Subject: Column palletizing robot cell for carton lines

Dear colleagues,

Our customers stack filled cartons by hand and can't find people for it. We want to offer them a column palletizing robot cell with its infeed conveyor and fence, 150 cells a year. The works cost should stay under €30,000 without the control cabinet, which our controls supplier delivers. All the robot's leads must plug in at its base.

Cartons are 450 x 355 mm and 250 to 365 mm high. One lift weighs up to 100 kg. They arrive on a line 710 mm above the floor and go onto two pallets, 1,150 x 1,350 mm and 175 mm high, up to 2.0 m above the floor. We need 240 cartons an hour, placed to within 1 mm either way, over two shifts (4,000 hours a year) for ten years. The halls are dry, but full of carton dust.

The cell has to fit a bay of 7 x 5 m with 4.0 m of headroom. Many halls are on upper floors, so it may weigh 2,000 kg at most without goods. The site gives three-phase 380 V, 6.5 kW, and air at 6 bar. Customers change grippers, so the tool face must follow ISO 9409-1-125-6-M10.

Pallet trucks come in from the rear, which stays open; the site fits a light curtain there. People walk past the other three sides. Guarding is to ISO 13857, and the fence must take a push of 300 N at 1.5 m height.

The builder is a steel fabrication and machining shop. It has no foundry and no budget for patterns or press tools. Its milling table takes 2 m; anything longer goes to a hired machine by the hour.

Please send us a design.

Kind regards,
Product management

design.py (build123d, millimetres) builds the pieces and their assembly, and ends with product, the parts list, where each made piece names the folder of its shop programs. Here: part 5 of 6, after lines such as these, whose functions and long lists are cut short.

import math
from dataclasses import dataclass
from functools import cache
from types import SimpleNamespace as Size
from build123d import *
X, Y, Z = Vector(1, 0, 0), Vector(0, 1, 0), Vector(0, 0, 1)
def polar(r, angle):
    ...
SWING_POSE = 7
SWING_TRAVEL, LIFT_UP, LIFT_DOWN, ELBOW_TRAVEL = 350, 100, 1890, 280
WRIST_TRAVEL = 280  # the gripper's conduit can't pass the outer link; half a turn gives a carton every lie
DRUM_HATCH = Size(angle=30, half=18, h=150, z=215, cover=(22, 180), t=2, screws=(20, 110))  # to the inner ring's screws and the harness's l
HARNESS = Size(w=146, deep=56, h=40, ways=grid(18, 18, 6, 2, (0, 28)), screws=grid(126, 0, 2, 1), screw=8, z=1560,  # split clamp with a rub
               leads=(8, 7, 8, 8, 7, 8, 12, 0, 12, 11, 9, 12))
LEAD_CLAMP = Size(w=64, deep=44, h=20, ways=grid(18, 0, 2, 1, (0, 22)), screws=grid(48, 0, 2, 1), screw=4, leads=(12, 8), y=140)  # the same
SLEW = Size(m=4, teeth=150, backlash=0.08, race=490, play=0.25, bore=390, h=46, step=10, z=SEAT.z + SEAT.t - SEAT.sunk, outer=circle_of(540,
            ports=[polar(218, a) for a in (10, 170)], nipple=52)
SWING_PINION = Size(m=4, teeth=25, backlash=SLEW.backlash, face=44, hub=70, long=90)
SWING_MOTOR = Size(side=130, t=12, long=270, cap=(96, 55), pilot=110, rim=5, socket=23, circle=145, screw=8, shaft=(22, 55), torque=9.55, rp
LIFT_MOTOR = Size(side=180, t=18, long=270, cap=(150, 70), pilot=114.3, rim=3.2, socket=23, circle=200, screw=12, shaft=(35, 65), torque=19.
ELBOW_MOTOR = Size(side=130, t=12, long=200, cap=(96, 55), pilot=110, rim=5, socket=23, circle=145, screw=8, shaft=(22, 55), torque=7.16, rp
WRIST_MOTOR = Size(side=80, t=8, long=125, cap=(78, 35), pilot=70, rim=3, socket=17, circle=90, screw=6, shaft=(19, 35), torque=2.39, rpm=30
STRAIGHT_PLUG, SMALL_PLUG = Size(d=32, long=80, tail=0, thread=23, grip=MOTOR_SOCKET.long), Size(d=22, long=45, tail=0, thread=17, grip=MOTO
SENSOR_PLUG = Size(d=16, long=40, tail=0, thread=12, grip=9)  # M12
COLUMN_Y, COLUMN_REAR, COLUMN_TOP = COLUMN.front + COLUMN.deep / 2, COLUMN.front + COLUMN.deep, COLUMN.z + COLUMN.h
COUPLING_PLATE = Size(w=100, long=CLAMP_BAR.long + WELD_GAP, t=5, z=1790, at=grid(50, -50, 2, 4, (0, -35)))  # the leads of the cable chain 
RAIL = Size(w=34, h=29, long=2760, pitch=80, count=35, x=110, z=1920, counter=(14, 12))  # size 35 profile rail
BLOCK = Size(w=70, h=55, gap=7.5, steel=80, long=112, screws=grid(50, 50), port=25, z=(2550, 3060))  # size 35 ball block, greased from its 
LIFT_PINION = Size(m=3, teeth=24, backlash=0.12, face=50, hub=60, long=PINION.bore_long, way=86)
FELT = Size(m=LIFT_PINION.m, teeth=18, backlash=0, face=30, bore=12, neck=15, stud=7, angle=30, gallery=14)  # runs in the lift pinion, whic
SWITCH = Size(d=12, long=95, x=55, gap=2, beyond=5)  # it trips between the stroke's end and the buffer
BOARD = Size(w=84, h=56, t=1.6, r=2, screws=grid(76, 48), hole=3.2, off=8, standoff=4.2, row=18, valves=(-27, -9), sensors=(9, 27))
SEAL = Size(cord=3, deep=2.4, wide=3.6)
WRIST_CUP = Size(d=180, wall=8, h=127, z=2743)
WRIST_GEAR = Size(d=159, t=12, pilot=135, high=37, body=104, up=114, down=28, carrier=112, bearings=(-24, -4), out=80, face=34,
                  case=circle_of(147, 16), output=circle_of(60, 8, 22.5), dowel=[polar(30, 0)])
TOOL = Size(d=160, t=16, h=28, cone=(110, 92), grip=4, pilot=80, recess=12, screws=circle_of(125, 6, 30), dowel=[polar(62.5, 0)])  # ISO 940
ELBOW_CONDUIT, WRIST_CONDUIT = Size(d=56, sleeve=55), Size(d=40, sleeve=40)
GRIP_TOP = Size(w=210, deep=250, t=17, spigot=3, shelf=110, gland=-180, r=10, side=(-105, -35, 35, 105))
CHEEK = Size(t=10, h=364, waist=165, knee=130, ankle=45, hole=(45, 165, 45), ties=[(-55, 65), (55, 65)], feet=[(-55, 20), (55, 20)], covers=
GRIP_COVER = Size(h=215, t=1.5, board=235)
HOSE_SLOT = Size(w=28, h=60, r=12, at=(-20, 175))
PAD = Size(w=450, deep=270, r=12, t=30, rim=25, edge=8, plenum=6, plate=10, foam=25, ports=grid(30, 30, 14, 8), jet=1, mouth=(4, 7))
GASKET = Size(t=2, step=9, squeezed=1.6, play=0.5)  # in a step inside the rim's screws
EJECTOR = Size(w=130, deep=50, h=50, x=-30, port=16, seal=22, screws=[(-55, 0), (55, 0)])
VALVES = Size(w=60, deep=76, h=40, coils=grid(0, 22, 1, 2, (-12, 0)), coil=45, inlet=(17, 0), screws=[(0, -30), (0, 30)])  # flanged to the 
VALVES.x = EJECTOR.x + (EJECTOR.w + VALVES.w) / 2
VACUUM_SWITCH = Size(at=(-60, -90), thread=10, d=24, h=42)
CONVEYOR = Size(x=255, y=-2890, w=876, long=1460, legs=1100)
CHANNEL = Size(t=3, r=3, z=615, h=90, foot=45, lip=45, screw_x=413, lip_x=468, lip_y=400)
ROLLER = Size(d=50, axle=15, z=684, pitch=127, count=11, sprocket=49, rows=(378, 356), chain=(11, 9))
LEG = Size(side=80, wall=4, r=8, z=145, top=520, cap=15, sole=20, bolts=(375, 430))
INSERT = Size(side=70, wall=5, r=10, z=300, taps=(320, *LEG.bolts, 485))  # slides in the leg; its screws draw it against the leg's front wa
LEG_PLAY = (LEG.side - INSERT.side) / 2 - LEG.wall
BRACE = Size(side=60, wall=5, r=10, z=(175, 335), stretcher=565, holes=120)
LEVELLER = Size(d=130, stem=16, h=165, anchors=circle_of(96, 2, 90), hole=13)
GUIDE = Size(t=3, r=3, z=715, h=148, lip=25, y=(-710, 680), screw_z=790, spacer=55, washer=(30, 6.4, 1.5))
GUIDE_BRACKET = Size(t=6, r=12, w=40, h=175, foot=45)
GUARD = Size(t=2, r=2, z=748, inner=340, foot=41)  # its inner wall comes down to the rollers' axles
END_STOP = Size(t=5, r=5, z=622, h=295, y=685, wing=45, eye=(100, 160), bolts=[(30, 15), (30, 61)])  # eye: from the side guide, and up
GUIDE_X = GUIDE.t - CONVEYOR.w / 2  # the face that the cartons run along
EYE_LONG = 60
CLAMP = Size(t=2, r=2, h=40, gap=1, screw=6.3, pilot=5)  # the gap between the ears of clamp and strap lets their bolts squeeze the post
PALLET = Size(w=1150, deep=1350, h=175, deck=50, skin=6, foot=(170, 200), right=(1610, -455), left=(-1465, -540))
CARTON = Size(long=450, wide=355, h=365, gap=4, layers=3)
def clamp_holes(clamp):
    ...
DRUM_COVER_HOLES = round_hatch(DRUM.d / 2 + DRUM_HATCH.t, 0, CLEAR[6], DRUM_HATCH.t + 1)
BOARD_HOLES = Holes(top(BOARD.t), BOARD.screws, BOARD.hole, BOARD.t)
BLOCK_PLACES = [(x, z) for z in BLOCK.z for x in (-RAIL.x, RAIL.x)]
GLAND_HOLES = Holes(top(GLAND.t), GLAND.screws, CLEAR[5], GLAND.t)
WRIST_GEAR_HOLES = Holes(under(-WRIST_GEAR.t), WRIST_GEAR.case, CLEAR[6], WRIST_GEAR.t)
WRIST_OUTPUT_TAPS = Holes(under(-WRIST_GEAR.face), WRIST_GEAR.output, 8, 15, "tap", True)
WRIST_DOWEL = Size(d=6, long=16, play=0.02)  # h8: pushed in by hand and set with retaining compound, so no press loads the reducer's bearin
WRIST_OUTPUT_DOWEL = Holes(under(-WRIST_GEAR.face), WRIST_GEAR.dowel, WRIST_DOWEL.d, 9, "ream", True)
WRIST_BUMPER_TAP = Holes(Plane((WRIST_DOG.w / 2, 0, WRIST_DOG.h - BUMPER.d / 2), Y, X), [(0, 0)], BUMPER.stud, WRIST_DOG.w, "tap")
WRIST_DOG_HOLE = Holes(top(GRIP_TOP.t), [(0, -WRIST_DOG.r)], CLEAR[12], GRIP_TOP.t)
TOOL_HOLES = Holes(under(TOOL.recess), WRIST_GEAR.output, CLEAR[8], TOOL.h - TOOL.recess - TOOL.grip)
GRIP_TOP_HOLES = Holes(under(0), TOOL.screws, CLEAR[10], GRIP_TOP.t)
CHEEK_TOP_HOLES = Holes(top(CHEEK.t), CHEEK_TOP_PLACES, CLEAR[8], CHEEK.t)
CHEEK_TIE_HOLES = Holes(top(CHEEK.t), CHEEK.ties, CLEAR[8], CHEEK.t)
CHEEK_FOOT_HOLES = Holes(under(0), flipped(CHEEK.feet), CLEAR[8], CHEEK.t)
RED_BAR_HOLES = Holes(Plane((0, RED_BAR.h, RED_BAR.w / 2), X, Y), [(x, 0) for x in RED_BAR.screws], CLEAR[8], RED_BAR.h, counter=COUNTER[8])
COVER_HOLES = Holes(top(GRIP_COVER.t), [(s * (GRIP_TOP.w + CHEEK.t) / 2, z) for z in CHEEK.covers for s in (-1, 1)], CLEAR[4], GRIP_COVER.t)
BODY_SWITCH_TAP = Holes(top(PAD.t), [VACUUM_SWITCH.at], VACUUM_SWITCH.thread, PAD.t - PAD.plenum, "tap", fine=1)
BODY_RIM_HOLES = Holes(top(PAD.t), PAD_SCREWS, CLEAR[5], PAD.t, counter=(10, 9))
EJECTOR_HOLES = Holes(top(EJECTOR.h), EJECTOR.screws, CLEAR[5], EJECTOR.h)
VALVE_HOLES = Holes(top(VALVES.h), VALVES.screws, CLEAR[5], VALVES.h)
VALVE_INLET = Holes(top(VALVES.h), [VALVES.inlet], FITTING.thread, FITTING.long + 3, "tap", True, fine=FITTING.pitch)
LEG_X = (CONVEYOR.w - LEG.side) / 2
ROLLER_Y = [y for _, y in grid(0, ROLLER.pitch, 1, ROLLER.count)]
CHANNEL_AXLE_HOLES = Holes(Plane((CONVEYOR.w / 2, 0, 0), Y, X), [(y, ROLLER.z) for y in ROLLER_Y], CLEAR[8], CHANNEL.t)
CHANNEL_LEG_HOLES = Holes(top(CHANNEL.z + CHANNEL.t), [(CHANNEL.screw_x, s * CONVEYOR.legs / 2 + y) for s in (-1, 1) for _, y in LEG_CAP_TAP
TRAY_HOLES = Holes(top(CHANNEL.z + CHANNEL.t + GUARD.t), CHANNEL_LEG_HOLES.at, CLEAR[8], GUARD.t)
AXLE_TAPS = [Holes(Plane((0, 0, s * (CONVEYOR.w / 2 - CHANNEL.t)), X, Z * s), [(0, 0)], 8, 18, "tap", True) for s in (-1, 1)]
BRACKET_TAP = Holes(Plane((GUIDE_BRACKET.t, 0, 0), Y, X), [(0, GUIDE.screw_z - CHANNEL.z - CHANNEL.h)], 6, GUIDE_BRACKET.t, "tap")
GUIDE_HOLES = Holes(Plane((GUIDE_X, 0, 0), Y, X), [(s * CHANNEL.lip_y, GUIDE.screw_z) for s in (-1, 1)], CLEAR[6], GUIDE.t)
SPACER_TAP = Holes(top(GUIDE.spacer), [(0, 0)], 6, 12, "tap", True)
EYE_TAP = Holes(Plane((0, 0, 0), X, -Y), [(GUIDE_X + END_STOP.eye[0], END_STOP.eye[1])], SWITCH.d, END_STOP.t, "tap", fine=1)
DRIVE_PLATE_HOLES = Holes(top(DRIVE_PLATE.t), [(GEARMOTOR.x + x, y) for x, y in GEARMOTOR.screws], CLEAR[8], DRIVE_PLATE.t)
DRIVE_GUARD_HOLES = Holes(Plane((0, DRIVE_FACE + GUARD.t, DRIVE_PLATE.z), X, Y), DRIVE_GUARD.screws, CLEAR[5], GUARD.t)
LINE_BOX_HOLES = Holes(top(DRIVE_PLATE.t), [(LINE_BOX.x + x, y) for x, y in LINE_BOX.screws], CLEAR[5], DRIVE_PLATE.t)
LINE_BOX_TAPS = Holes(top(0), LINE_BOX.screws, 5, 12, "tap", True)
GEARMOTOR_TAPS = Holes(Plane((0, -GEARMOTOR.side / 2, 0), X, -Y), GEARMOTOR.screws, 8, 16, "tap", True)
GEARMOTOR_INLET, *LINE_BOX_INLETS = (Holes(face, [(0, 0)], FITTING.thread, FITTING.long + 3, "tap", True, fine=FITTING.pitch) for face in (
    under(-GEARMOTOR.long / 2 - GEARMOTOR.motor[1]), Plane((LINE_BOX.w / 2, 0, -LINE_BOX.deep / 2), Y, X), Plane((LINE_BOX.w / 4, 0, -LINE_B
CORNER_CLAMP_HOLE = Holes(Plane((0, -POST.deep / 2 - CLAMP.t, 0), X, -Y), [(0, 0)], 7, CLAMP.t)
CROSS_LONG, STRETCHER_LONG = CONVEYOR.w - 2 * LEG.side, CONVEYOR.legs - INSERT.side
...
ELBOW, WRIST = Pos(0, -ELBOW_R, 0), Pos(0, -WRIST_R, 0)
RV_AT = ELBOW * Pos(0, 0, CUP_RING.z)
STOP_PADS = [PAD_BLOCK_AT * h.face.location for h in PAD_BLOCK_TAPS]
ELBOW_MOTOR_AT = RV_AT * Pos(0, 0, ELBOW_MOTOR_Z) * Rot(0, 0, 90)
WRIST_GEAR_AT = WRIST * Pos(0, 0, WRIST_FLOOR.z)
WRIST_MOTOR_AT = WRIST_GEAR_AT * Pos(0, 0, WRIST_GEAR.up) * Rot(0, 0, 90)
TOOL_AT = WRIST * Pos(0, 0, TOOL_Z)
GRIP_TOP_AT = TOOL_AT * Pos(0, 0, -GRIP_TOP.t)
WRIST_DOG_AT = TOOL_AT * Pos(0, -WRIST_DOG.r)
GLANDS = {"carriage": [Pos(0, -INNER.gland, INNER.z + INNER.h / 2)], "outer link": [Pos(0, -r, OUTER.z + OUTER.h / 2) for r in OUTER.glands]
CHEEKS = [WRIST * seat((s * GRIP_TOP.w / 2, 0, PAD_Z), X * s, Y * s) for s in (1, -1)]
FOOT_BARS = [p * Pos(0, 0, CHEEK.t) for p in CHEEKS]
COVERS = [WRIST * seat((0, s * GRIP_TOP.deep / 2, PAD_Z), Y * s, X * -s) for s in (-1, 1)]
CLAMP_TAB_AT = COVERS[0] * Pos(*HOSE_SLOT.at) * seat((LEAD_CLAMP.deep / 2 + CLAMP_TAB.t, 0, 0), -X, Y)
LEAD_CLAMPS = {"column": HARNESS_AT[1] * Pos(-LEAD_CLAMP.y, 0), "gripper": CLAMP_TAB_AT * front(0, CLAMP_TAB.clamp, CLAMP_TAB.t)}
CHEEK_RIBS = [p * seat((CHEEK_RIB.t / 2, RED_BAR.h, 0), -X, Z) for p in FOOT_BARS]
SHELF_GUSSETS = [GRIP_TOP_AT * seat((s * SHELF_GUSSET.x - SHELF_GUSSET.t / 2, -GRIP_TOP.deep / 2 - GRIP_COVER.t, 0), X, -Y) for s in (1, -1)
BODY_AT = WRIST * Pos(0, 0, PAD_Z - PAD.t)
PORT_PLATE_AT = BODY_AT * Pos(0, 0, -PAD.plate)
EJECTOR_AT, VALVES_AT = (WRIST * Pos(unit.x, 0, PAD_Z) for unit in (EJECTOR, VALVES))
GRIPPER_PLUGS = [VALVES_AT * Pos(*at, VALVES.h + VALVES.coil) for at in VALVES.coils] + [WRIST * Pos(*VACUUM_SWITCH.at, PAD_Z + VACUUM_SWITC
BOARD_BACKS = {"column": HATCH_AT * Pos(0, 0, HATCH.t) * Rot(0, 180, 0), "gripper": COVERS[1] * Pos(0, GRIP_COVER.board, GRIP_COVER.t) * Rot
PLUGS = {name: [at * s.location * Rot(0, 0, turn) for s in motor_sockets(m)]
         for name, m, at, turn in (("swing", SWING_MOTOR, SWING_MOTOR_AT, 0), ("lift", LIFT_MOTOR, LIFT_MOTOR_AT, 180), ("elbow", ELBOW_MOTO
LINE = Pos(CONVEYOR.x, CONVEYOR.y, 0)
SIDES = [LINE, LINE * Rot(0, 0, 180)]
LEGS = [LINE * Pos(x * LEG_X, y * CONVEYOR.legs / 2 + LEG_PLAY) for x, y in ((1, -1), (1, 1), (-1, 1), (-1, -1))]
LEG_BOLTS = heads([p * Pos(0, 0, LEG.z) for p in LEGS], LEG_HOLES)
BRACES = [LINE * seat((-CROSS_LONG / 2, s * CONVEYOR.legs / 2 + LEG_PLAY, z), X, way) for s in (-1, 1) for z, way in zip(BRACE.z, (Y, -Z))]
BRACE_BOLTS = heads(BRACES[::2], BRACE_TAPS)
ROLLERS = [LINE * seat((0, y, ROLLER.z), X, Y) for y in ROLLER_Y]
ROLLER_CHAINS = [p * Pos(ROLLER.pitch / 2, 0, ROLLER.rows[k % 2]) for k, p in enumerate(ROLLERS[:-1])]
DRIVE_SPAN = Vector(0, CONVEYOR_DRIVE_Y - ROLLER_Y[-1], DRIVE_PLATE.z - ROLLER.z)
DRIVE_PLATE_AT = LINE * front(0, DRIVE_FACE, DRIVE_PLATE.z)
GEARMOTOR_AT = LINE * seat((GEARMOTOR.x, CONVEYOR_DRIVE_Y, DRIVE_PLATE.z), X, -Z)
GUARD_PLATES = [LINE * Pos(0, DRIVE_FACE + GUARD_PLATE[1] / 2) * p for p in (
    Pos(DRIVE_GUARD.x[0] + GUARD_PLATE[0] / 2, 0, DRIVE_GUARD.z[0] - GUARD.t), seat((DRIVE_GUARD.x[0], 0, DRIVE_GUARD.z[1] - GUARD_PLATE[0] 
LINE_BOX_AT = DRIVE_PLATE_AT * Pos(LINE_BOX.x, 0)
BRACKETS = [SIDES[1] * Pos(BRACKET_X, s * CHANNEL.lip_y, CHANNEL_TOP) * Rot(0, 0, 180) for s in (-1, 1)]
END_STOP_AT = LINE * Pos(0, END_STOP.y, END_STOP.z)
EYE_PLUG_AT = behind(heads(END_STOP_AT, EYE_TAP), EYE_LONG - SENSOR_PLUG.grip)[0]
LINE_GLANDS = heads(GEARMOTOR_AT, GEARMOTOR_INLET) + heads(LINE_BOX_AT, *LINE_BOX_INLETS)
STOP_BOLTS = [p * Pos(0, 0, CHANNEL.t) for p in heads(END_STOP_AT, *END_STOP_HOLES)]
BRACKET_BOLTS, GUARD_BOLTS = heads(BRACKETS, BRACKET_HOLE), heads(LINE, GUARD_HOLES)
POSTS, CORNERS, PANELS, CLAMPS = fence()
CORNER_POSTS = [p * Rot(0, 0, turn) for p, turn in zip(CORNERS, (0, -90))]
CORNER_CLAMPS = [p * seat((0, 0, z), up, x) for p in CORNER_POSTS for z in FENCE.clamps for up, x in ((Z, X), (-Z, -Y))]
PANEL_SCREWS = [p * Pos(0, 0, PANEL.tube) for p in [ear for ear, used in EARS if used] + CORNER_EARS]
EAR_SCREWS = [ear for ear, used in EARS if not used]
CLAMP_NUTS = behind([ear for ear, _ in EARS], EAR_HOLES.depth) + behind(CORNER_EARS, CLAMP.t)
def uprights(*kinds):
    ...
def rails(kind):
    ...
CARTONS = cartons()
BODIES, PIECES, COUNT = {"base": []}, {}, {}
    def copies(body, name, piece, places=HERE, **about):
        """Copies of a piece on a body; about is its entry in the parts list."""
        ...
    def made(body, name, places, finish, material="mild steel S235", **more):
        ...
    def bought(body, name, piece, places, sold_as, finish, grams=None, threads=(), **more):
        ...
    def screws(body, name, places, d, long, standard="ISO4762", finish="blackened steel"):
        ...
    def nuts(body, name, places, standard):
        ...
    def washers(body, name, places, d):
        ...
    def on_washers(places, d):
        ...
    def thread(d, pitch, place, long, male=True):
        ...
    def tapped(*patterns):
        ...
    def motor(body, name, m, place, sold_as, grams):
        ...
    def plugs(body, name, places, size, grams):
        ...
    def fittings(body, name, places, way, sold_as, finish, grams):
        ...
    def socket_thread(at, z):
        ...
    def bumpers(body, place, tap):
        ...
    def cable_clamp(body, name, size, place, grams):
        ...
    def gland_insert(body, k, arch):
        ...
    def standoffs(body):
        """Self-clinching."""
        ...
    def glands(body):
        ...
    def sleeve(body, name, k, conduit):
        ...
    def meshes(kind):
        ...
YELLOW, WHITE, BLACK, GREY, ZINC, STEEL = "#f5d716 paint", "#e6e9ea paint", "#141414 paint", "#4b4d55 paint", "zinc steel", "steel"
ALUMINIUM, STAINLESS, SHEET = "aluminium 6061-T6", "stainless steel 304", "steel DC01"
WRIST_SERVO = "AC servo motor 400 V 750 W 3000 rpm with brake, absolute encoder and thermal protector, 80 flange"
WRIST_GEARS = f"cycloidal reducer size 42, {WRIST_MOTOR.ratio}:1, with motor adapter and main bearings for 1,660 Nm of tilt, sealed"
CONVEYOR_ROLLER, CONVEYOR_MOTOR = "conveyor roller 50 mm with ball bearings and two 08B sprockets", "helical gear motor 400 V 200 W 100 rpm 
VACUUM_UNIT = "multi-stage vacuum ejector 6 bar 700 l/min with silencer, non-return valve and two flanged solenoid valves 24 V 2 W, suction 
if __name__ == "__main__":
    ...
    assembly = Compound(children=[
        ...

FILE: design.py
        *gland_insert("outer link", 0, "elbow"),  # Elbow gland insert
        *gland_insert("outer link", 1, "wrist"),  # Wrist gland insert
        *sleeve("outer link", "Conduit sleeve", 0, ELBOW_CONDUIT),  # Conduit sleeve
        *sleeve("outer link", "Small conduit sleeve", 1, WRIST_CONDUIT),  # Small conduit sleeve
        *screws("outer link", "Gland screw", heads(GLANDS["outer link"], GLAND_HOLES), 5, 16, "ISO7380", ZINC),  # Gland screw
        # wrist
        *made("outer link", "Wrist cup", WRIST * Pos(0, 0, WRIST_CUP.z), YELLOW),  # Wrist cup
        *made("outer link", "Wrist floor", WRIST_GEAR_AT, YELLOW),  # Wrist floor
        *bought("outer link", "Wrist reducer", make_wrist_reducer(), WRIST_GEAR_AT, WRIST_GEARS, STEEL, 5400, tapped(motor_taps(WRIST_MOTOR, WRIST_GEAR.up))),  # Wrist reducer
        *bought("gripper", "Wrist reducer output", make_wrist_reducer_output(), WRIST_GEAR_AT, WRIST_GEARS, STEEL, 3200, tapped(WRIST_OUTPUT_TAPS)),  # Wrist reducer output
        *bought("wrist rotor", "Wrist reducer input", make_reducer_input(WRIST_MOTOR, WRIST_INPUT_LOW), WRIST_MOTOR_AT, WRIST_GEARS, STEEL, 350),  # Wrist reducer input
        *screws("outer link", "Wrist screw", heads(WRIST_GEAR_AT, WRIST_GEAR_HOLES), 6, 25),  # Wrist screw
        *motor("outer link", "Wrist motor", WRIST_MOTOR, WRIST_MOTOR_AT, WRIST_SERVO, 2700),  # Wrist motor
        *bought("wrist rotor", "Wrist rotor", make_rotor(WRIST_MOTOR), WRIST_MOTOR_AT, WRIST_SERVO, STEEL, 800),  # Wrist rotor
        *screws("outer link", "Wrist motor screw", heads(WRIST_MOTOR_AT, motor_holes(WRIST_MOTOR)), 6, 16),  # Wrist motor screw
        *plugs("outer link", "Small plug", PLUGS["wrist"], SMALL_PLUG, 45),  # Small plug
        *made("gripper", "Tool flange", TOOL_AT, "stainless steel", STAINLESS),  # Tool flange
        *screws("gripper", "Tool flange screw", heads(TOOL_AT, TOOL_HOLES), 8, 25),  # Tool flange screw
        *copies("gripper", "Wrist dowel", make_dowel(WRIST_DOWEL.d - WRIST_DOWEL.play, WRIST_DOWEL.long), heads(WRIST_GEAR_AT * Pos(0, 0, WRIST_DOWEL.long / 2), WRIST_OUTPUT_DOWEL), bought="ISO2338 6x16", finish=STEEL),  # Wrist dowel
        *copies("gripper", "Tool dowel", make_dowel(10, 24), TOOL_AT * Pos(*TOOL.dowel[0], -11), bought="ISO2338 10x24", finish=STEEL),  # Tool dowel
        # gripper
        *made("gripper", "Gripper top", GRIP_TOP_AT, WHITE, ALUMINIUM),  # Gripper top
        *screws("gripper", "Gripper screw", heads(GRIP_TOP_AT, GRIP_TOP_HOLES), 10, 30),  # Gripper screw
        *made("gripper", "Wrist dog", WRIST_DOG_AT, ZINC),  # Wrist dog

        *screws("gripper", "Wrist dog screw", behind(heads(GRIP_TOP_AT, WRIST_DOG_HOLE), GRIP_TOP.t), 12, 35),  # Wrist dog screw
        *bumpers("gripper", WRIST_DOG_AT, WRIST_BUMPER_TAP),  # Dog bumper
        *glands("gripper"),  # Conduit gland
        *gland_insert("gripper", 0, "wrist"),  # Wrist gland insert
        *sleeve("gripper", "Small conduit sleeve", 0, WRIST_CONDUIT),  # Small conduit sleeve
        *screws("gripper", "Long gland screw", heads(GLANDS["gripper"], GLAND_HOLES), 5, 20, "ISO7380", ZINC),  # Long gland screw
        *made("gripper", "Gripper cheek", CHEEKS, WHITE, ALUMINIUM),  # Gripper cheek
        *made("gripper", "Cheek rib", CHEEK_RIBS, WHITE, ALUMINIUM),  # Cheek rib
        *screws("gripper", "Cheek screw", heads(CHEEKS, CHEEK_TOP_HOLES), 8, 30, "ISO7380", ZINC),  # Cheek screw
        *made("gripper", "Tie rod", [CHEEKS[0] * Pos(*at, -GRIP_TOP.w) for at in CHEEK.ties], "blackened steel", "free-cutting steel 11SMnPb30"),  # Tie rod
        *screws("gripper", "Tie screw", heads(CHEEKS, CHEEK_TIE_HOLES), 8, 25),  # Tie screw
        *made("gripper", "Foot bar", FOOT_BARS, "#d8182c paint", ALUMINIUM),  # Foot bar
        *screws("gripper", "Bar screw", heads(CHEEKS, CHEEK_FOOT_HOLES), 8, 25),  # Bar screw
        *screws("gripper", "Pad screw", heads(FOOT_BARS, RED_BAR_HOLES), 8, 45, finish=ZINC),  # Pad screw
        *made("gripper", "Front cover", COVERS[0], WHITE, SHEET),  # Front cover
        *made("gripper", "Shelf gusset", SHELF_GUSSETS, WHITE, SHEET),  # Shelf gusset
        *made("gripper", "Clamp tab", CLAMP_TAB_AT, WHITE),  # Clamp tab
        *cable_clamp("gripper", "Lead clamp", LEAD_CLAMP, LEAD_CLAMPS["gripper"], 75),  # Lead clamp
        *screws("gripper", "Lead clamp screw", heads(LEAD_CLAMPS["gripper"], clamp_holes(LEAD_CLAMP)), LEAD_CLAMP.screw, 50, finish=ZINC),  # Lead clamp screw
        *bought("gripper", "Slot edging", make_edging(HOSE_SLOT, GRIP_COVER.t), COVERS[0] * Pos(*HOSE_SLOT.at, GRIP_COVER.t), "grommet strip for a wall of 1.5", "black rubber", material="rubber"),  # Slot edging
        *made("gripper", "Rear cover", COVERS[1], WHITE, SHEET),  # Rear cover
        *screws("gripper", "Cover screw", heads(COVERS, COVER_HOLES), 4, 10, "ISO7380", ZINC),  # Cover screw
        *standoffs("gripper"),  # Board standoff
        *made("gripper", "Signal board", BOARD_BACKS["gripper"] * Pos(0, 0, BOARD.off), "green", "FR4"),  # Signal board
        *screws("gripper", "Board screw", heads(BOARD_BACKS["gripper"] * Pos(0, 0, BOARD.off), BOARD_HOLES), 3, 6, "ISO7045", ZINC),  # Board screw
        *made("gripper", "Vacuum body", BODY_AT, WHITE, ALUMINIUM),  # Vacuum body
        *made("gripper", "Pad gasket", BODY_AT * Pos(0, 0, (GASKET.squeezed - GASKET.t) / 2), "black rubber", "rubber EPDM"),  # Pad gasket
        *made("gripper", "Port plate", PORT_PLATE_AT, "aluminium", ALUMINIUM),  # Port plate
        *screws("gripper", "Port plate screw", heads(BODY_AT, BODY_RIM_HOLES), 5, 30, finish=ZINC),  # Port plate screw
        *made("gripper", "Foam pad", PORT_PLATE_AT * Pos(0, 0, -PAD.foam), "black foam", "foam"),  # Foam pad
        *copies("gripper", "Ejector seal", make_o_ring(EJECTOR.seal), EJECTOR_AT * Pos(0, 0, SEAL.deep / 2), bought=f"ORING {EJECTOR.seal}x{SEAL.cord}", finish="black rubber"),  # Ejector seal
        *bought("gripper", "Ejector", make_ejector(), EJECTOR_AT, VACUUM_UNIT, "black plastic", 620),  # Ejector
        *screws("gripper", "Ejector screw", heads(EJECTOR_AT, EJECTOR_HOLES), 5, 60),  # Ejector screw
        *bought("gripper", "Valve block", make_valves(), VALVES_AT, VACUUM_UNIT, "aluminium", 560, tapped(VALVE_INLET) + [socket_thread(at, VALVES.h + VALVES.coil) for at in VALVES.coils]),  # Valve block
        *fittings("gripper", "Hose fitting", heads(VALVES_AT, VALVE_INLET), 12, "push-in fitting M16 x 1.5 with sealing ring, for 12 mm hose", "nickel", 35),  # Hose fitting
        *screws("gripper", "Valve screw", heads(VALVES_AT, VALVE_HOLES), 5, 50),  # Valve screw
        *bought("gripper", "Vacuum switch", make_vacuum_switch(), heads(BODY_AT, BODY_SWITCH_TAP), "vacuum switch M10 with sealing ring, 24 V 15 mA", "black plastic", 40, [thread(VACUUM_SWITCH.thread, 1, HERE, -12), socket_thread((0, 0), VACUUM_SWITCH.h)]),  # Vacuum switch
        *plugs("gripper", "Sensor plug", GRIPPER_PLUGS, SENSOR_PLUG, 15),  # Sensor plug
        # conveyor
        *made("base", "Conveyor leg", [p * Pos(0, 0, LEG.z) for p in LEGS], GREY),  # Conveyor leg
        *made("base", "Leg insert", [p * Pos(0, -LEG_PLAY, INSERT.z) for p in LEGS], GREY),  # Leg insert
        *washers("base", "Leg washer", LEG_BOLTS, 8),  # Leg washer
        *screws("base", "Leg bolt", on_washers(LEG_BOLTS, 8), 8, 12, "ISO4017", ZINC),  # Leg bolt
        *made("base", "Leg top", [side * Pos(LEG_X, s * CONVEYOR.legs / 2, CHANNEL.z - LEG.cap) for side in SIDES for s in (-1, 1)], GREY),  # Leg top
        *made("base", "Leg sole", [p * Pos(0, 0, LEG.z - LEG.sole) for p in LEGS], GREY),  # Leg sole
        *made("base", "Cross brace", BRACES, GREY),  # Cross brace
        *washers("base", "Brace washer", BRACE_BOLTS, 8),  # Brace washer
        *screws("base", "Brace bolt", on_washers(BRACE_BOLTS, 8), 8, 12, "ISO4017", ZINC),  # Brace bolt
        *made("base", "Stretcher", [side * front(LEG_X, STRETCHER_LONG / 2, BRACE.stretcher) for side in SIDES], GREY),  # Stretcher
        *made("base", "Drive plate", DRIVE_PLATE_AT, GREY),  # Drive plate
        *bought("base", "Levelling foot", make_leveller(), LEGS, "levelling foot 130 mm, M16, with two fixing holes", ZINC, 900, [thread(LEVELLER.stem, 2, Pos(0, 0, LEVELLER.h), 40 - LEVELLER.h)]),  # Levelling foot
        *nuts("base", "Lock nut", behind(LEGS, LEG.sole - LEG.z), "ISO4032 M16"),  # Lock nut
        *made("base", "Side channel", SIDES, "stainless steel", STAINLESS),  # Side channel
        *made("base", "Chain tray", LINE, "stainless steel", STAINLESS),  # Chain tray
        *screws("base", "Channel screw", heads(SIDES[0], TRAY_HOLES) + heads(SIDES[1], CHANNEL_LEG_HOLES), 8, 16, finish=ZINC),  # Channel screw
        *bought("base", "Roller axle", make_roller_axle(), ROLLERS, CONVEYOR_ROLLER, ZINC, 1200, tapped(*AXLE_TAPS)),  # Roller axle
        *[c for k, p in enumerate(ROLLERS) for c in bought(f"roller {k + 1}", "Roller", make_roller(), p, CONVEYOR_ROLLER, "chrome", 2300)],  # Roller
        *screws("base", "Axle screw", heads(SIDES, CHANNEL_AXLE_HOLES), 8, 16, "ISO7380", ZINC),  # Axle screw
        *bought("base", "Roller chain", make_roller_chain(ROLLER.pitch), ROLLER_CHAINS, "roller chain 08B, 34 links", "blackened steel", 300),  # Roller chain
        *bought("base", "Drive chain", make_roller_chain(DRIVE_SPAN.length), LINE * seat(Vector(ROLLER.rows[0], ROLLER_Y[-1], ROLLER.z) + DRIVE_SPAN / 2, X, DRIVE_SPAN), "roller chain 08B, 46 links", "blackened steel", 410),  # Drive chain
        *bought("base", "Gear motor", make_gear_motor(), GEARMOTOR_AT, CONVEYOR_MOTOR, GREY, 8000, tapped(GEARMOTOR_TAPS, GEARMOTOR_INLET)),  # Gear motor
        *bought("conveyor drive", "Gear motor output", make_gear_motor_output(), GEARMOTOR_AT, CONVEYOR_MOTOR, STEEL, 480),  # Gear motor output
        *washers("base", "Gear motor washer", heads(DRIVE_PLATE_AT, DRIVE_PLATE_HOLES), 8),  # Gear motor washer
        *screws("base", "Gear motor screw", on_washers(heads(DRIVE_PLATE_AT, DRIVE_PLATE_HOLES), 8), 8, 20, finish=ZINC),  # Gear motor screw
        *made("base", "Drive guard", LINE, "stainless steel", STAINLESS),  # Drive guard
        *made("base", "Guard plate", GUARD_PLATES, "stainless steel", STAINLESS),  # Guard plate
        *washers("base", "Guard washer", heads(LINE, DRIVE_GUARD_HOLES), 5),  # Guard washer
        *screws("base", "Drive guard screw", on_washers(heads(LINE, DRIVE_GUARD_HOLES), 5), 5, 8, finish=ZINC),  # Drive guard screw
        *bought("base", "Conveyor socket", make_line_box(), LINE_BOX_AT, "terminal box with keyed socket, 500 V 16 A", "grey paint", 520, tapped(LINE_BOX_TAPS, *LINE_BOX_INLETS)),  # Conveyor socket
        *fittings("base", "Cable gland", LINE_GLANDS, 9, "cable gland M16 x 1.5, for 5 to 9 mm", "grey plastic", 8),  # Cable gland
        *screws("base", "Box screw", heads(DRIVE_PLATE_AT, LINE_BOX_HOLES), 5, 16, finish=ZINC),  # Box screw
        *made("base", "Chain guard", LINE, "stainless steel", STAINLESS),  # Chain guard
        *made("base", "Guard end", LINE * front(0, GUIDE.y[0], 0), "stainless steel", STAINLESS),  # Guard end
        *screws("base", "Guard bolt", GUARD_BOLTS, 6, 16, "ISO7380", ZINC),  # Guard bolt
        *made("base", "Guide bracket", BRACKETS, "stainless steel", STAINLESS),  # Guide bracket
        *screws("base", "Bracket bolt", BRACKET_BOLTS, 6, 20, "ISO7380", ZINC),  # Bracket bolt
        *nuts("base", "Lip nut", behind(GUARD_BOLTS, GUARD.t + CHANNEL.t) + behind(BRACKET_BOLTS, GUIDE_BRACKET.t + CHANNEL.t), "ISO7040 M6"),  # Lip nut
        *bought("base", "Guide spacer", make_guide_spacer(), heads(BRACKETS, BRACKET_TAP), f"hexagon spacer M6 x {GUIDE.spacer}, male and female", "stainless steel", 60, [thread(6, 1, HERE, -8), *tapped(SPACER_TAP)]),  # Guide spacer
        *made("base", "Side guide", LINE, "stainless steel", STAINLESS),  # Side guide
        *bought("base", "Guide washer", make_ring(*GUIDE.washer), heads(LINE, GUIDE_HOLES), "wide washer {} x {} x {}".format(*GUIDE.washer), "stainless steel", 8),  # Guide washer
        *screws("base", "Guide screw", heads(LINE * Pos(GUIDE.washer[2], 0), GUIDE_HOLES), 6, 12, "ISO7380", ZINC),  # Guide screw
        *made("base", "End stop", END_STOP_AT, "stainless steel", STAINLESS),  # End stop
        *screws("base", "End stop bolt", STOP_BOLTS, 8, 20, "ISO7380", ZINC),  # End stop bolt
        *nuts("base", "End stop nut", behind(STOP_BOLTS, CHANNEL.t + END_STOP.t), "ISO7040 M8"),  # End stop nut
        *bought("base", "Photo eye", make_sensor(EYE_LONG), heads(END_STOP_AT, EYE_TAP), "diffuse photoelectric sensor M12, 24 V 15 mA", "nickel", 30, [thread(SWITCH.d, 1, Pos(0, 0, -EYE_LONG), EYE_LONG)]),  # Photo eye
        *nuts("base", "Sensor nut", behind(heads(END_STOP_AT, EYE_TAP), END_STOP.t), "ISO4035 M12x1"),  # Sensor nut
        *plugs("base", "Sensor plug", EYE_PLUG_AT, SENSOR_PLUG, 15),  # Sensor plug
        # fence
        *made("base", "Fence post", POSTS, YELLOW),  # Fence post
        *made("base", "Corner post", CORNER_POSTS, YELLOW),  # Corner post
        *made("base", "Post foot", POSTS + CORNERS, YELLOW),  # Post foot
        *made("base", "Panel clamp", [p for p, _ in CLAMPS], ZINC, SHEET),  # Panel clamp
        *made("base", "Clamp strap", [p for p, _ in CLAMPS], ZINC, SHEET),  # Clamp strap
        *made("base", "Corner clamp", CORNER_CLAMPS, ZINC, SHEET),  # Corner clamp
        *made("base", "Panel upright", uprights("wide", "front", "side"), YELLOW),  # Panel upright
        *made("base", "Short upright", uprights("gate"), YELLOW),  # Short upright
        *made("base", "Wide rail", rails("wide"), YELLOW),  # Wide rail
        *made("base", "Front rail", rails("front"), YELLOW),  # Front rail
        *made("base", "Side rail", rails("side"), YELLOW),  # Side rail
        *made("base", "Gate rail", rails("gate"), YELLOW),  # Gate rail
        *meshes("wide"),  # Wide mesh
        *meshes("front"),  # Front mesh
        *meshes("side"),  # Side mesh
        *meshes("gate"),  # Gate mesh
        *copies("base", "Corner screw", make_screw("TAPPING", CLAMP.screw, 16), heads(CORNER_CLAMPS, CORNER_CLAMP_HOLE), bought=f"TAPPING {CLAMP.screw}x16", finish=ZINC),  # Corner screw
        *screws("base", "Panel screw", PANEL_SCREWS, 8, 45, "ISO7380", ZINC),  # Panel screw
        *screws("base", "Ear screw", EAR_SCREWS, 8, 20, "ISO7380", ZINC),  # Ear screw
        *nuts("base", "Clamp nut", CLAMP_NUTS, "ISO7040 M8"),  # Clamp nut
        # the work
        *bought("base", "Pallet", make_pallet(), [Pos(*PALLET.right), Pos(*PALLET.left)], "plastic pallet with nine feet", "#1d3f9e plastic", material="HDPE", prop=True),  # Pallet
        *bought("base", "Carton", make_carton(), [Pos(x, y, PALLET.h + k * CARTON.h) * Rot(0, 0, 90 * on_end) for _, k, x, y, on_end in CARTONS], "filled carton", "#dcb070 card", 10000, prop=True),  # Carton
    ])

    # ================================================================ welds and order of assembly
    JOINS = []

    def named(*names):
        """Copies by name: "Rail" for all of them, "Rail-2" for one, "Rail-5..8" for a run."""
        out = []
        for name in names:
            piece, _, which = name.partition("-")
            first, _, last = which.partition("..")
            out += [name] if name[0] == "@" else [f"{piece}-{k}" for k in range(int(first or 1), int(last or first or COUNT[piece]) + 1)]
        return out

    def put(names, way, travel, join=None, to=(), turned=False):
        """One step; the copies are joined to those in to."""
        names = named(*many(names))
        JOINS.extend([name, other, join] for name in names for other in named(*many(to or [])))
        return {"put": names, "from": list(swung(way) if turned else way), "travel": travel}

    def fit(names, way, travel, join=None, to=()):
        return put(names, way, travel, join, to, turned=True)

    def around(names, moves, join=None, to=()):
        """A step of several straight moves, listed from the copies' place outward."""
        return {"put": put(names, Z, 0, join, to)["put"], "path": [list(move) for move in moves]}

    def group(name, first, *steps):
        return {"group": name, "steps": [{"put": named(*many(first))}, *steps]}

    def toward(place, way=Z):
        return (place * Pos(way)).position - place.position

    def by_way(name, places, travel, way=Z):
        """Copies that each come in along their own axis; those that share a direction go in together."""
        steps = {}
        for k, p in enumerate(places, 1):
            steps.setdefault(tuple(round(v, 3) + 0.0 for v in toward(p, way)), []).append(f"{name}-{k}")
        return [put(names, direction, travel) for direction, names in steps.items()]

    def gear_drive(axis, way, k):
        """Plate, gearbox, pinion and motor of the swing or the lift."""
        return group(f"{axis} drive", f"{axis} plate", fit([f"{axis} gearbox", f"{axis} gearbox output", f"{axis} gearbox input"], way, 130),
                     fit(f"Gearbox screw-{4 * k - 3}..{4 * k}", -way, 50), fit(f"{axis} pinion", -way, 100), fit(f"End washer-{k}", -way, 40), fit(f"Pinion screw-{k}", -way, 70),
                     fit([f"{axis} motor", f"{axis} rotor"], way, 80), fit(f"{axis} motor screw", way, 360))

    def board_on(cover, k, way):
        posts = f"{4 * k - 3}..{4 * k}"
        return group(f"{cover} with board", cover, fit(f"Board standoff-{posts}", way, 20, "press", cover), fit(f"Signal board-{k}", -way, 20), fit(f"Board screw-{posts}", -way, 20))

    def fence_steps():
        steps, used = [], {}

        def take(name, count=1):
            used[name] = used.get(name, 0) + count
            return [f"{name}-{k + 1}" for k in range(used[name] - count, used[name])]

        for k, name in enumerate(["Fence post"] * len(POSTS) + ["Corner post"] * len(CORNERS), 1):
            steps += [group(f"post {k}", f"Post foot-{k}", put(take(name), Z, 50, "weld", f"Post foot-{k}")), put(f"@post {k}", Z, 100)]
        clamps = [p for p, _ in CLAMPS]
        steps += by_way("Panel clamp", clamps, 70, -Y) + by_way("Clamp strap", clamps, 40, Y) + by_way("Corner clamp", CORNER_CLAMPS, 70, -Y) + by_way("Corner screw", CORNER_CLAMPS, 30, -Y)
        for k, (kind, place) in enumerate(PANELS, 1):
            sides, out = take("Short upright" if kind == "gate" else "Panel upright", 2), toward(place, -Y)
            bars = take(f"{kind.capitalize()} rail", 2 if kind == "gate" else 3)
            steps += [group(f"panel {k}", sides[0], put(bars, out, 50, "weld", sides[0]), put(sides[1], out, 50, "weld", bars),
                            put(take(f"{kind.capitalize()} mesh"), out, 50, "weld", bars)), put(f"@panel {k}", out, 100)]  # the mesh is resistance-welded
        return steps + by_way("Panel screw", PANEL_SCREWS, 70) + by_way("Ear screw", EAR_SCREWS, 70) + by_way("Clamp nut", CLAMP_NUTS, 30)

    def leg_frame(name, legs, braces, way, *more):
        """Two legs of the conveyor with their braces and soles."""
        return group(name, braces[0], *[put(f"Conveyor leg-{k}", side, 50, "weld", braces[0]) for k, side in zip(legs, (X, -X))],
                     put(braces[1], way, 100, "weld", [f"Conveyor leg-{k}" for k in legs]), *[put(f"Leg sole-{k}", -Z, 30, "weld", f"Conveyor leg-{k}") for k in legs], *more)

    def side_frame(k, legs):
        """Two inserts with their stretcher and tops."""
        return group(f"side frame {k}", f"Stretcher-{k}", *[put(f"Leg insert-{j}", way, 50, "weld", f"Stretcher-{k}") for j, way in zip(legs, (-Y, Y))],
                     *[put(f"Leg top-{j}", Z, 30, "weld", f"Leg insert-{j}") for j in legs])

    def stacking_steps():
        def covers(a, b):
            sizes = [(CARTON.wide, CARTON.long) if c[4] else (CARTON.long, CARTON.wide) for c in (a, b)]
            return a[1] == b[1] + 1 and all(abs(a[2 + i] - b[2 + i]) < (sizes[0][i] + sizes[1][i]) / 2 - 20 for i in (0, 1))

        return [put("Pallet", Z, 50)] + [put(f"Carton-{k}", Z, 400, "rests", [f"Carton-{j}" for j, b in enumerate(CARTONS, 1) if covers(a, b)] or f"Pallet-{a[0] + 1}") for k, a in enumerate(CARTONS, 1)]

    OUTWARD = toward(SOCKET_PLATE_AT)

    # Plates and tubes are MAG-welded before their coat; the stainless guards and the gripper's ribs are TIG-welded.
    # The carriage hangs on the lock block until the lift drive is on.
    # Screws of M8 and over on the robot are of class 10.9, all its screws are set with threadlocker, and its dowels and pinions with retaining compound
    ORDER = [
        {"put": ["Frame beam-1"]}, put("Frame beam-2", Z, 100, "weld", "Frame beam-1"), put("Frame beam-3", Z, 100, "weld", "Frame beam-2"),
        put("Frame beam-4", Z, 100, "weld", ["Frame beam-1", "Frame beam-3"]),
        *[put(f"Anchor lug-{k}", way, 250, "weld", [f"Frame beam-{j}" for j in beams]) for k, way, beams in ((1, -Y, (4, 3)), (2, -Y, (4, 1)), (3, Y, (2, 1)), (4, Y, (2, 3)))],
        put("Frame deck", Z, 50, "weld", "Frame beam"),
        group("levelling screws", "Levelling screw", put("Lock nut-1..4", -Z, 50)), put("@levelling screws", Z, 80),
        group("drum", "Drum shell", put("Bearing seat", Z, 120, "weld", "Drum shell"), put("Drum rib", -Z, 230, "weld", ["Drum shell", "Bearing seat"]),
              put("Socket box", OUTWARD, 60, "weld", "Drum shell"), put("Box ear", OUTWARD, 30, "weld", "Socket box"), put("Base flange", -Z, 30, "weld", "Drum shell")),
        group("slewing base", "@drum", put(["Slewing ring outer", "Slewing ring inner"], Z, 120), put("Outer ring screw", Z, 120), put("Turntable", Z, 60),
              put("Ring sleeve", -Z, 260), put("Inner ring screw", -Z, 330)),
        put("@slewing base", Z, 50), put("Base washer", Z, 30), put("Base bolt", Z, 60),
        put("Swing stop", -Y, 30), put("Stop screw", -Y, 50), put("Stop dowel", -Y, 60, "press", "Drum shell"),
        group("column", "Column foot", fit("Column", Z, 50, "weld", "Column foot"),
              *[fit(f"Column gusset-{k}", way, 150, "weld", ["Column", "Column foot"]) for k, way in enumerate((X, -X, Y, Y), 1)],
              fit("Lock block", -Y, 100, "weld", "Column"), fit("Rack pad", -Y, 60, "weld", "Column"), fit("Rail pad", -Y, 60, "weld", "Column"),
              fit("Clamp bar", Z, COLUMN_TOP - HARNESS.z + 50, "weld", "Column"), fit("Coupling plate", Z, COLUMN_TOP - COUPLING_PLATE.z + 50, "weld", "Column"),
              fit("Column cap", Z, 30, "weld", "Column"), fit("Buffer post", -Y, 250, "weld", "Column foot"), fit("Buffer block", -Y, 170, "weld", ["Column", "Column cap"]), fit("Fixed arm", X, 30, "weld", "Column"),
              fit("Arm gusset", -Y, 60, "weld", ["Column", "Fixed arm"]), fit("Chain tab-1", Y, 30, "weld", "Fixed arm"),
              fit("Foot grommet", -Z, 50, "snap", "Column foot")),
        put("@column", Z, 80), put("Foot dowel", Z, 60, "press", "Turntable"), put("Foot screw", Z, 60), put("Ring nipple", Z, 80), put("Spy plug", Z, 30, "press", "Column foot"),
        # The lower harness is made up on the socket plate, fed in through the box, and drawn up to the service hatch with a cord; it is renewed the same way.
        group("socket plate", "Socket plate", put("Clamp shelf", -OUTWARD, 30, "weld", "Socket plate")),
        group("lower harness", "@socket plate", put("Air inlet", OUTWARD, 40), put("Inlet nut", -OUTWARD, 200), put(["Power socket", "Signal socket"], OUTWARD, 40), put("Socket screw", OUTWARD, 50),
              put("Earth washer-1", OUTWARD, 30), put("Earth screw-1", OUTWARD, 30), put("Harness clamp-1", Z, 140), put("Harness screw-1..2", Z, 140)),
        put("@lower harness", OUTWARD, 260), put("Socket plate screw", OUTWARD, 40),
        around(["Harness clamp-2", "Lead clamp-1"], [Z * 50, swung(-X * 230)]), fit(["Harness screw-3..4", "Lead clamp screw-1..2"], -X, 230),
        *[around(names, [Z * rise, swung(Y * 85), swung(-X * 230)]) for names, rise in ((["Lead coupling", "Hose union"], -40), (["Coupling nut", "Union nut"], 35), ("Straight plug-3..9", 25))],
        group("swing dog", "Swing dog", *[around(f"Dog bumper-{k}", [swung(way * 20), -Z * 40]) for k, way in ((1, X), (2, -X))]), fit("@swing dog", Y, 60), put("Dog screw", Z, 160),
        gear_drive("Swing", Z, 1), put("@Swing drive", Z, 150), put("Plate dowel-1", Z, 70, "press", "Column foot"), *[around(name, [Z * 150, swung(Y * 300)]) for name in ("Mesh eccentric", "Eccentric screw")],
        put("Swing plate washer", Z, 30), put("Swing plate screw", Z, 70), fit("Straight plug-1..2", X, 40),  # the plate's screws are tightened once the mesh is set
        fit("Guide rail", -Y, 60), fit("Rail screw", -Y, 60), fit("Rack", -Y, 60), fit("Rack screw", -Y, 60), fit("Rack dowel", -Y, 60, "press", "Rack pad"), fit("Limit switch", -Y, 120), fit("Sensor nut-1..2", -Y, 100),
        *[around(f"Guide block-{k}", [Z * (RAIL.z + RAIL.long / 2 + BLOCK.long / 2 + 5 - z), swung(-Y * 150)]) for k, (_, z) in enumerate(BLOCK_PLACES, 1)],
        fit("Lift buffer-1", Z, 40), fit("Lift buffer-2", -Z, 40), fit("Bellows frame-1..2", -Y, 200), fit("Bellows screw-1..2", Z, 30), fit("Bellows screw-3..4", -Z, 30),
        group("welded carriage", "Carriage", fit("Carriage rib", Y, 30, "weld", "Carriage")),  # a flush seam outside, and a fillet between the blocks' seats
        group("carriage plate", "@welded carriage", fit(["Felt axle", "Felt pinion"], Y, 90), fit("Grease nipple-1..4", -Y, 30), fit("Grease nipple-5", X, 30)),
        fit("@carriage plate", -Y, 120), fit("Block screw", -Y, 50), fit("Side strip-1", X, 30), fit("Strip screw-1..3", X, 30), fit("Side strip-2", -X, 30), fit("Strip screw-4..6", -X, 30),
        fit("Bellows frame-3..4", -Y, 200), fit("Bellows screw-5..6", -Z, 30), fit("Bellows screw-7..8", Z, 30),
        gear_drive("Lift", -Y, 2), fit("@Lift drive", -Y, 150), fit("Plate dowel-2..3", -Y, 70, "press", "Carriage"), fit("Lift plate washer", -Y, 30), fit("Lift plate screw", -Y, 70), fit("Angled plug-1..2", -Z, 40),
        group("inner link", "Root flange", fit("Inner link", -Y, 30, "weld", "Root flange"), fit("Keel", -Z, 50, "weld", ["Inner link", "Root flange"]),
              fit("Keel cap", -Z, 100, "weld", "Keel"), fit("Root flare", Z, 60, "weld", ["Inner link", "Root flange"]), fit("Pad block", -Z, 30, "weld", "Inner link"),
              fit("Elbow cup", -Y, 60, "weld", "Inner link"), fit("Elbow ring", -Z, 50, "weld", "Elbow cup")),
        fit("@inner link", -Y, 60), *[step for k, p in enumerate(STOP_PADS, 1) for step in (fit(f"Stop pad-{k}", toward(p), 60), fit(f"Stop pad screw-{2 * k - 1}..{2 * k}", toward(p), 70))],
        *[step for k, way in ((1, -X), (2, X)) for step in (around(f"Root dowel-{k}", [swung(-Y * 60), swung(way * 400)], "press", "Carriage"),
                                                            around([f"Root screw-{j}" for j in range(k, 9, 2)], [swung(-Y * 60), swung(way * 400)]))],
        fit("Elbow seal-1", -Z, 30), fit(["Elbow reducer", "Elbow reducer output", "Elbow reducer input"], -Z, 110), fit("Reducer screw", -Z, 60), fit("Elbow seal-2", Z, 150), fit("Motor adapter", Z, 150),
        fit("Adapter screw", Z, 150), fit(["Grease nipple-6", "Grease plug"], Z, 100), fit("Motor seal", Z, 100), fit(["Elbow motor", "Elbow rotor"], Z, 150), fit("Elbow motor screw", Z, 300), fit("Angled plug-3..4", Y, 40),
        group("outer link", "Elbow hub", fit("Hub floor", Z, 80, "weld", "Elbow hub"), fit("Outer link", -Y, 40, "weld", "Elbow hub"), fit("Keel web", -Z, 70, "weld", ["Outer link", "Elbow hub"]),
              fit("Elbow stop", Z, 30, "weld", "Outer link"), fit("Wrist stop", -Z, 30, "weld", "Outer link"), fit("Wrist cup", -Y, 60, "weld", "Outer link"), fit("Wrist floor", -Z, 40, "weld", "Wrist cup")),
        fit("@outer link", -Z, 100), fit("Hub dowel", -Z, 150, "press", "Hub floor"), fit("Hub screw", -Z, 170), fit("Hub post", -Z, 130), fit("Hub cover", -Z, 30), fit("Hub cover screw", -Z, 30),
        fit(["Wrist reducer", "Wrist reducer output", "Wrist reducer input"], -Z, 140), fit("Wrist screw", -Z, 60), fit(["Wrist motor", "Wrist rotor"], Z, 80), fit("Wrist motor screw", Z, 200), fit("Small plug", Y, 40),
        fit("Wrist dowel", -Z, 30, "glue", "Wrist reducer output"), fit("Tool flange", -Z, 30), fit("Tool flange screw", -Z, 50), fit("Tool dowel", -Z, 40, "press", "Tool flange"),
        group("gripper top", "Gripper top", fit("Wrist dog", Z, 30), fit("Wrist dog screw", -Z, 50), fit("Dog bumper-3", X, 20), fit("Dog bumper-4", -X, 20)), fit("@gripper top", -Z, 80), fit("Gripper screw", -Z, 50),
        fit("Conduit gland", Z, 30), fit(["Gland screw", "Long gland screw"], Z, 50), fit(["Elbow gland insert", "Wrist gland insert"], Z, 50), fit(["Conduit sleeve", "Small conduit sleeve"], Z, 30),

        *[step for k, way in ((1, X), (2, -X)) for step in (
            group(f"cheek {k}", f"Gripper cheek-{k}", fit(f"Cheek rib-{k}", way, 30, "weld", f"Gripper cheek-{k}"), fit(f"Foot bar-{k}", way, 30), fit(f"Bar screw-{2 * k - 1}..{2 * k}", -way, 40)),
            fit(f"@cheek {k}", way, 40), fit(f"Cheek screw-{4 * k - 3}..{4 * k}", way, 50))],
        fit("Tie rod-1", -Y, 200), fit("Tie rod-2", Y, 100), fit("Tie screw-1..2", X, 50), fit("Tie screw-3..4", -X, 50),
        group("pad", "Vacuum body", fit("Pad gasket", -Z, 20), group("foamed plate", "Port plate", fit("Foam pad", -Z, 20, "glue", "Port plate")), fit("@foamed plate", -Z, 20), fit("Port plate screw", Z, 50),
              fit("Ejector seal", Z, 20), fit(["Ejector", "Valve block"], Z, 20), fit("Ejector screw", Z, 160), fit("Valve screw", Z, 110), fit("Hose fitting", Z, 70), fit("Vacuum switch", Z, 30), fit("Sensor plug-1..3", Z, 30)),
        fit("@pad", -Z, 170), fit("Pad screw", Z, 60), group("welded cover", "Front cover", fit("Shelf gusset", -Y, 30, "weld", "Front cover"), fit("Clamp tab", Y, 30, "weld", "Front cover")),
        group("front cover", "@welded cover", fit("Lead clamp-2", Y, 50), fit("Lead clamp screw-3..4", -X, 130)), fit("@front cover", -Y, 170),
        fit("Cover screw-1..4", -Y, 30), fit("Slot edging", -Y, 30, "snap", "Front cover"),
        board_on("Rear cover", 2, Y), fit("@Rear cover with board", Y, 40), fit("Cover screw-5..8", Y, 30),
        group("moving arm", "Arm flange", fit("Moving arm", X, 30, "weld", "Arm flange"), fit("Chain tab-2", -Y, 30, "weld", "Moving arm")),
        fit("@moving arm", X, 40), fit("Arm screw", X, 40), fit("Chain end", X, 150), fit("Chain screw-1..4", Y, 30), fit("Chain screw-5..8", -Y, 30), fit("Cable chain", -Z, 60, "snap", "Chain end"),
        fit("Column grommet", X, 300, "snap", "Column"), fit("Arm grommet", X, 400, "snap", "Inner link"), fit("Lift grommet", -X, 30, "snap", "Inner link"),
        fit("Elbow grommet", Z, 30, "snap", "Inner link"), fit("Wrist grommet", Z, 30, "snap", "Outer link"),
        board_on("Hatch cover", 1, X), fit("@Hatch cover with board", X, 40), fit("Hatch screw", X, 30), fit("Blind grommet", X, 30, "snap", "Column"), fit("Window edging", X, 30, "snap", "Column"),
        fit("Service cover", -X, 30), fit("Service screw", -X, 30), put("Drum cover", Vector(polar(1, DRUM_HATCH.angle)), 150), *by_way("Drum cover screw", heads(DRUM_COVER_AT, *DRUM_COVER_HOLES), 30),
        fit("Lower bellows", -Y, 160, "glue", ["Bellows frame-1", "Bellows frame-3"]), fit("Upper bellows", -Y, 160, "glue", ["Bellows frame-2", "Bellows frame-4"]),
        leg_frame("front legs", (1, 4), named("Cross brace-1..2"), -Y), leg_frame("rear legs", (2, 3), named("Cross brace-3..4"), Y, put("Drive plate", Y, 30, "weld", "Conveyor leg-2..3")),
        side_frame(1, (1, 2)), side_frame(2, (4, 3)),
        group("stand", "@side frame 1", put("@front legs", -Z, 260), put("@rear legs", -Z, 280), put("@side frame 2", Z, 280), put("Leg washer", -Y, 30), put("Leg bolt", -Y, 30),
              put("Brace washer", -Y, 30), put("Brace bolt", -Y, 30), group("feet", "Levelling foot", put("Lock nut-5..8", Z, 70)), put("@feet", -Z, 60)),
        put("@stand", Z, 50), put("Side channel", Z, 30), put("Chain tray", Z, 120), put("Channel screw", Z, 120),
        put(["Gear motor", "Gear motor output"], Y, 50), put("Gear motor washer", -Y, 30), put("Gear motor screw", -Y, 40),
        put("Conveyor socket", Y, 30), put("Box screw", -Y, 30), put("Earth washer-2", Y, 30), put("Earth screw-2", Y, 30), *by_way("Cable gland", LINE_GLANDS, 30),
        *[put([f"Roller axle-{k}", f"Roller-{k}"], Z, 80) for k in range(1, ROLLER.count + 1)],
        put(f"Axle screw-1..{ROLLER.count}", X, 30), put(f"Axle screw-{ROLLER.count + 1}..{2 * ROLLER.count}", -X, 30),
        *[{"put": [chain], "in_place": "opened"} for chain in named("Roller chain", "Drive chain")],
        group("drive guard", "Drive guard", put("Guard plate-1", -Z, 20, "weld", "Drive guard"), put("Guard plate-2", -X, 20, "weld", "Drive guard")),
        put("@drive guard", Y, 150), put("Guard washer", Y, 110), put("Drive guard screw", Y, 110),
        put("End stop", Y, 80), put("End stop bolt-1..2", X, 30), put("End stop bolt-3..4", -X, 30), put("End stop nut-1..2", -X, 30), put("End stop nut-3..4", X, 30),
        group("guard", "Chain guard", put("Guard end", -Y, 20, "weld", "Chain guard")), put("@guard", Z, 150), put("Guide bracket", Z, 30),
        put(["Guard bolt", "Bracket bolt"], Z, 30), put("Lip nut", -Z, 30), put("Guide spacer", X, 30), put("Side guide", X, 40), put("Guide washer", X, 30), put("Guide screw", X, 30), put("Photo eye", Y, 80), put("Sensor nut-3", Y, 80), put("Sensor plug-4", Y, 30),
        *stacking_steps(), *fence_steps(),
    ]

    # ================================================================ axes and drives
    def hinge(name, on_body, moves, place, travel=None, middle=0):
        place = SWING * place if moves in TURNING else place
        return {"name": name, "type": "hinge", "on": on_body, "moves": moves, "at": list(place.position), "axis": list(toward(place)), **({"range": [middle - travel / 2, middle + travel / 2]} if travel else {})}

    def drive(joint, m, ratio, efficiency, peak, slide=False):
        """ratio: turns of the motor to one of the joint, or radians of the motor to a metre."""
        name, rated = joint.capitalize(), m.torque * ratio * efficiency
        speed = m.rpm * (1000 * math.pi / 30 if slide else 6) / ratio
        return {"joint": joint, "by": [f"{name} motor-1", f"{name} rotor-1"], "rated": round(rated), "peak": round(rated * peak), "speed": round(min(speed, 180 if joint == "wrist" else speed)), "brake": True}

    def geared(follows, drives, ratio, *between, **more):
        return {"follows": follows, "drive": drives, "ratio": ratio, "between": named(*between), **more}

    RING_RATIO, LIFT_RADIUS = SLEW.teeth / SWING_PINION.teeth, LIFT_PINION.m * LIFT_PINION.teeth / 2
    PICK = (CONVEYOR.x + GUIDE_X + CARTON.long / 2, CONVEYOR.y + END_STOP.y - CARTON.wide / 2, ROLLER.z + ROLLER.d / 2 + CARTON.h)
    STACK_TOP = PALLET.h + (CARTON.layers + 1) * CARTON.h
    DROP = (PALLET.right[0], PALLET.right[1] - CARTON.long)

    product = {
        "name": "Column palletizing robot cell",
        "yearly": 150,
        "pieces": PIECES,
        "bodies": BODIES,
        "joins": JOINS,
        "joints": [
            hinge("swing", "base", "column", Pos(0, 0, SLEW.z + SLEW.h / 2), SWING_TRAVEL, -SWING_POSE),
            {"name": "lift", "type": "slide", "on": "column", "moves": "carriage", "at": list(swung(CARRIAGE_AT.position)), "axis": [0, 0, 1], "range": [-LIFT_DOWN, LIFT_UP],
             "after": {"swing": 23}},  # the lowest layer lies below the conveyor's rollers: the zone monitor frees that part of the stroke once the arm has swung off them
            hinge("elbow", "carriage", "outer link", RV_AT, ELBOW_TRAVEL),
            hinge("wrist", "outer link", "gripper", WRIST_GEAR_AT, WRIST_TRAVEL),
            hinge("swing pinion", "column", "swing pinion", SWING_GEARBOX_AT),
            hinge("swing rotor", "column", "swing rotor", SWING_MOTOR_AT),
            hinge("lift pinion", "carriage", "lift pinion", LIFT_GEARBOX_AT),
            hinge("felt pinion", "carriage", "felt pinion", FELT_AT * Pos(0, 0, FELT.neck + FELT.face / 2)),
            hinge("lift rotor", "carriage", "lift rotor", LIFT_MOTOR_AT),
            hinge("elbow rotor", "carriage", "elbow rotor", ELBOW_MOTOR_AT),
            hinge("wrist rotor", "outer link", "wrist rotor", WRIST_MOTOR_AT),
            hinge("conveyor", "base", "conveyor drive", GEARMOTOR_AT),
            *[hinge(f"roller {k}", "base", f"roller {k}", p) for k, p in enumerate(ROLLERS, 1)],
        ],
        "couples": [
            geared("swing pinion", "swing", RING_RATIO, "Swing pinion", "Slewing ring outer"),
            geared("swing rotor", "swing pinion", SWING_MOTOR.ratio, "Swing gearbox input", "Swing gearbox output", unit=True),
            geared("lift pinion", "lift", math.degrees(1 / LIFT_RADIUS), "Lift pinion", "Rack"),
            geared("felt pinion", "lift pinion", LIFT_PINION.teeth / FELT.teeth, "Felt pinion", "Lift pinion"),
            geared("lift rotor", "lift pinion", LIFT_MOTOR.ratio, "Lift gearbox input", "Lift gearbox output", unit=True),
            geared("elbow rotor", "elbow", ELBOW_MOTOR.ratio, "Elbow reducer input", "Elbow reducer output", unit=True),
            geared("wrist rotor", "wrist", WRIST_MOTOR.ratio, "Wrist reducer input", "Wrist reducer output", unit=True),
            {"follows": f"roller {ROLLER.count}", "drive": "conveyor", "between": [f"Roller-{ROLLER.count}", "Gear motor output-1"], "belt": "Drive chain-1"},
            *[{"follows": f"roller {k}", "drive": f"roller {k + 1}", "between": [f"Roller-{k}", f"Roller-{k + 1}"], "belt": f"Roller chain-{k}"} for k in range(ROLLER.count - 1, 0, -1)],
        ],
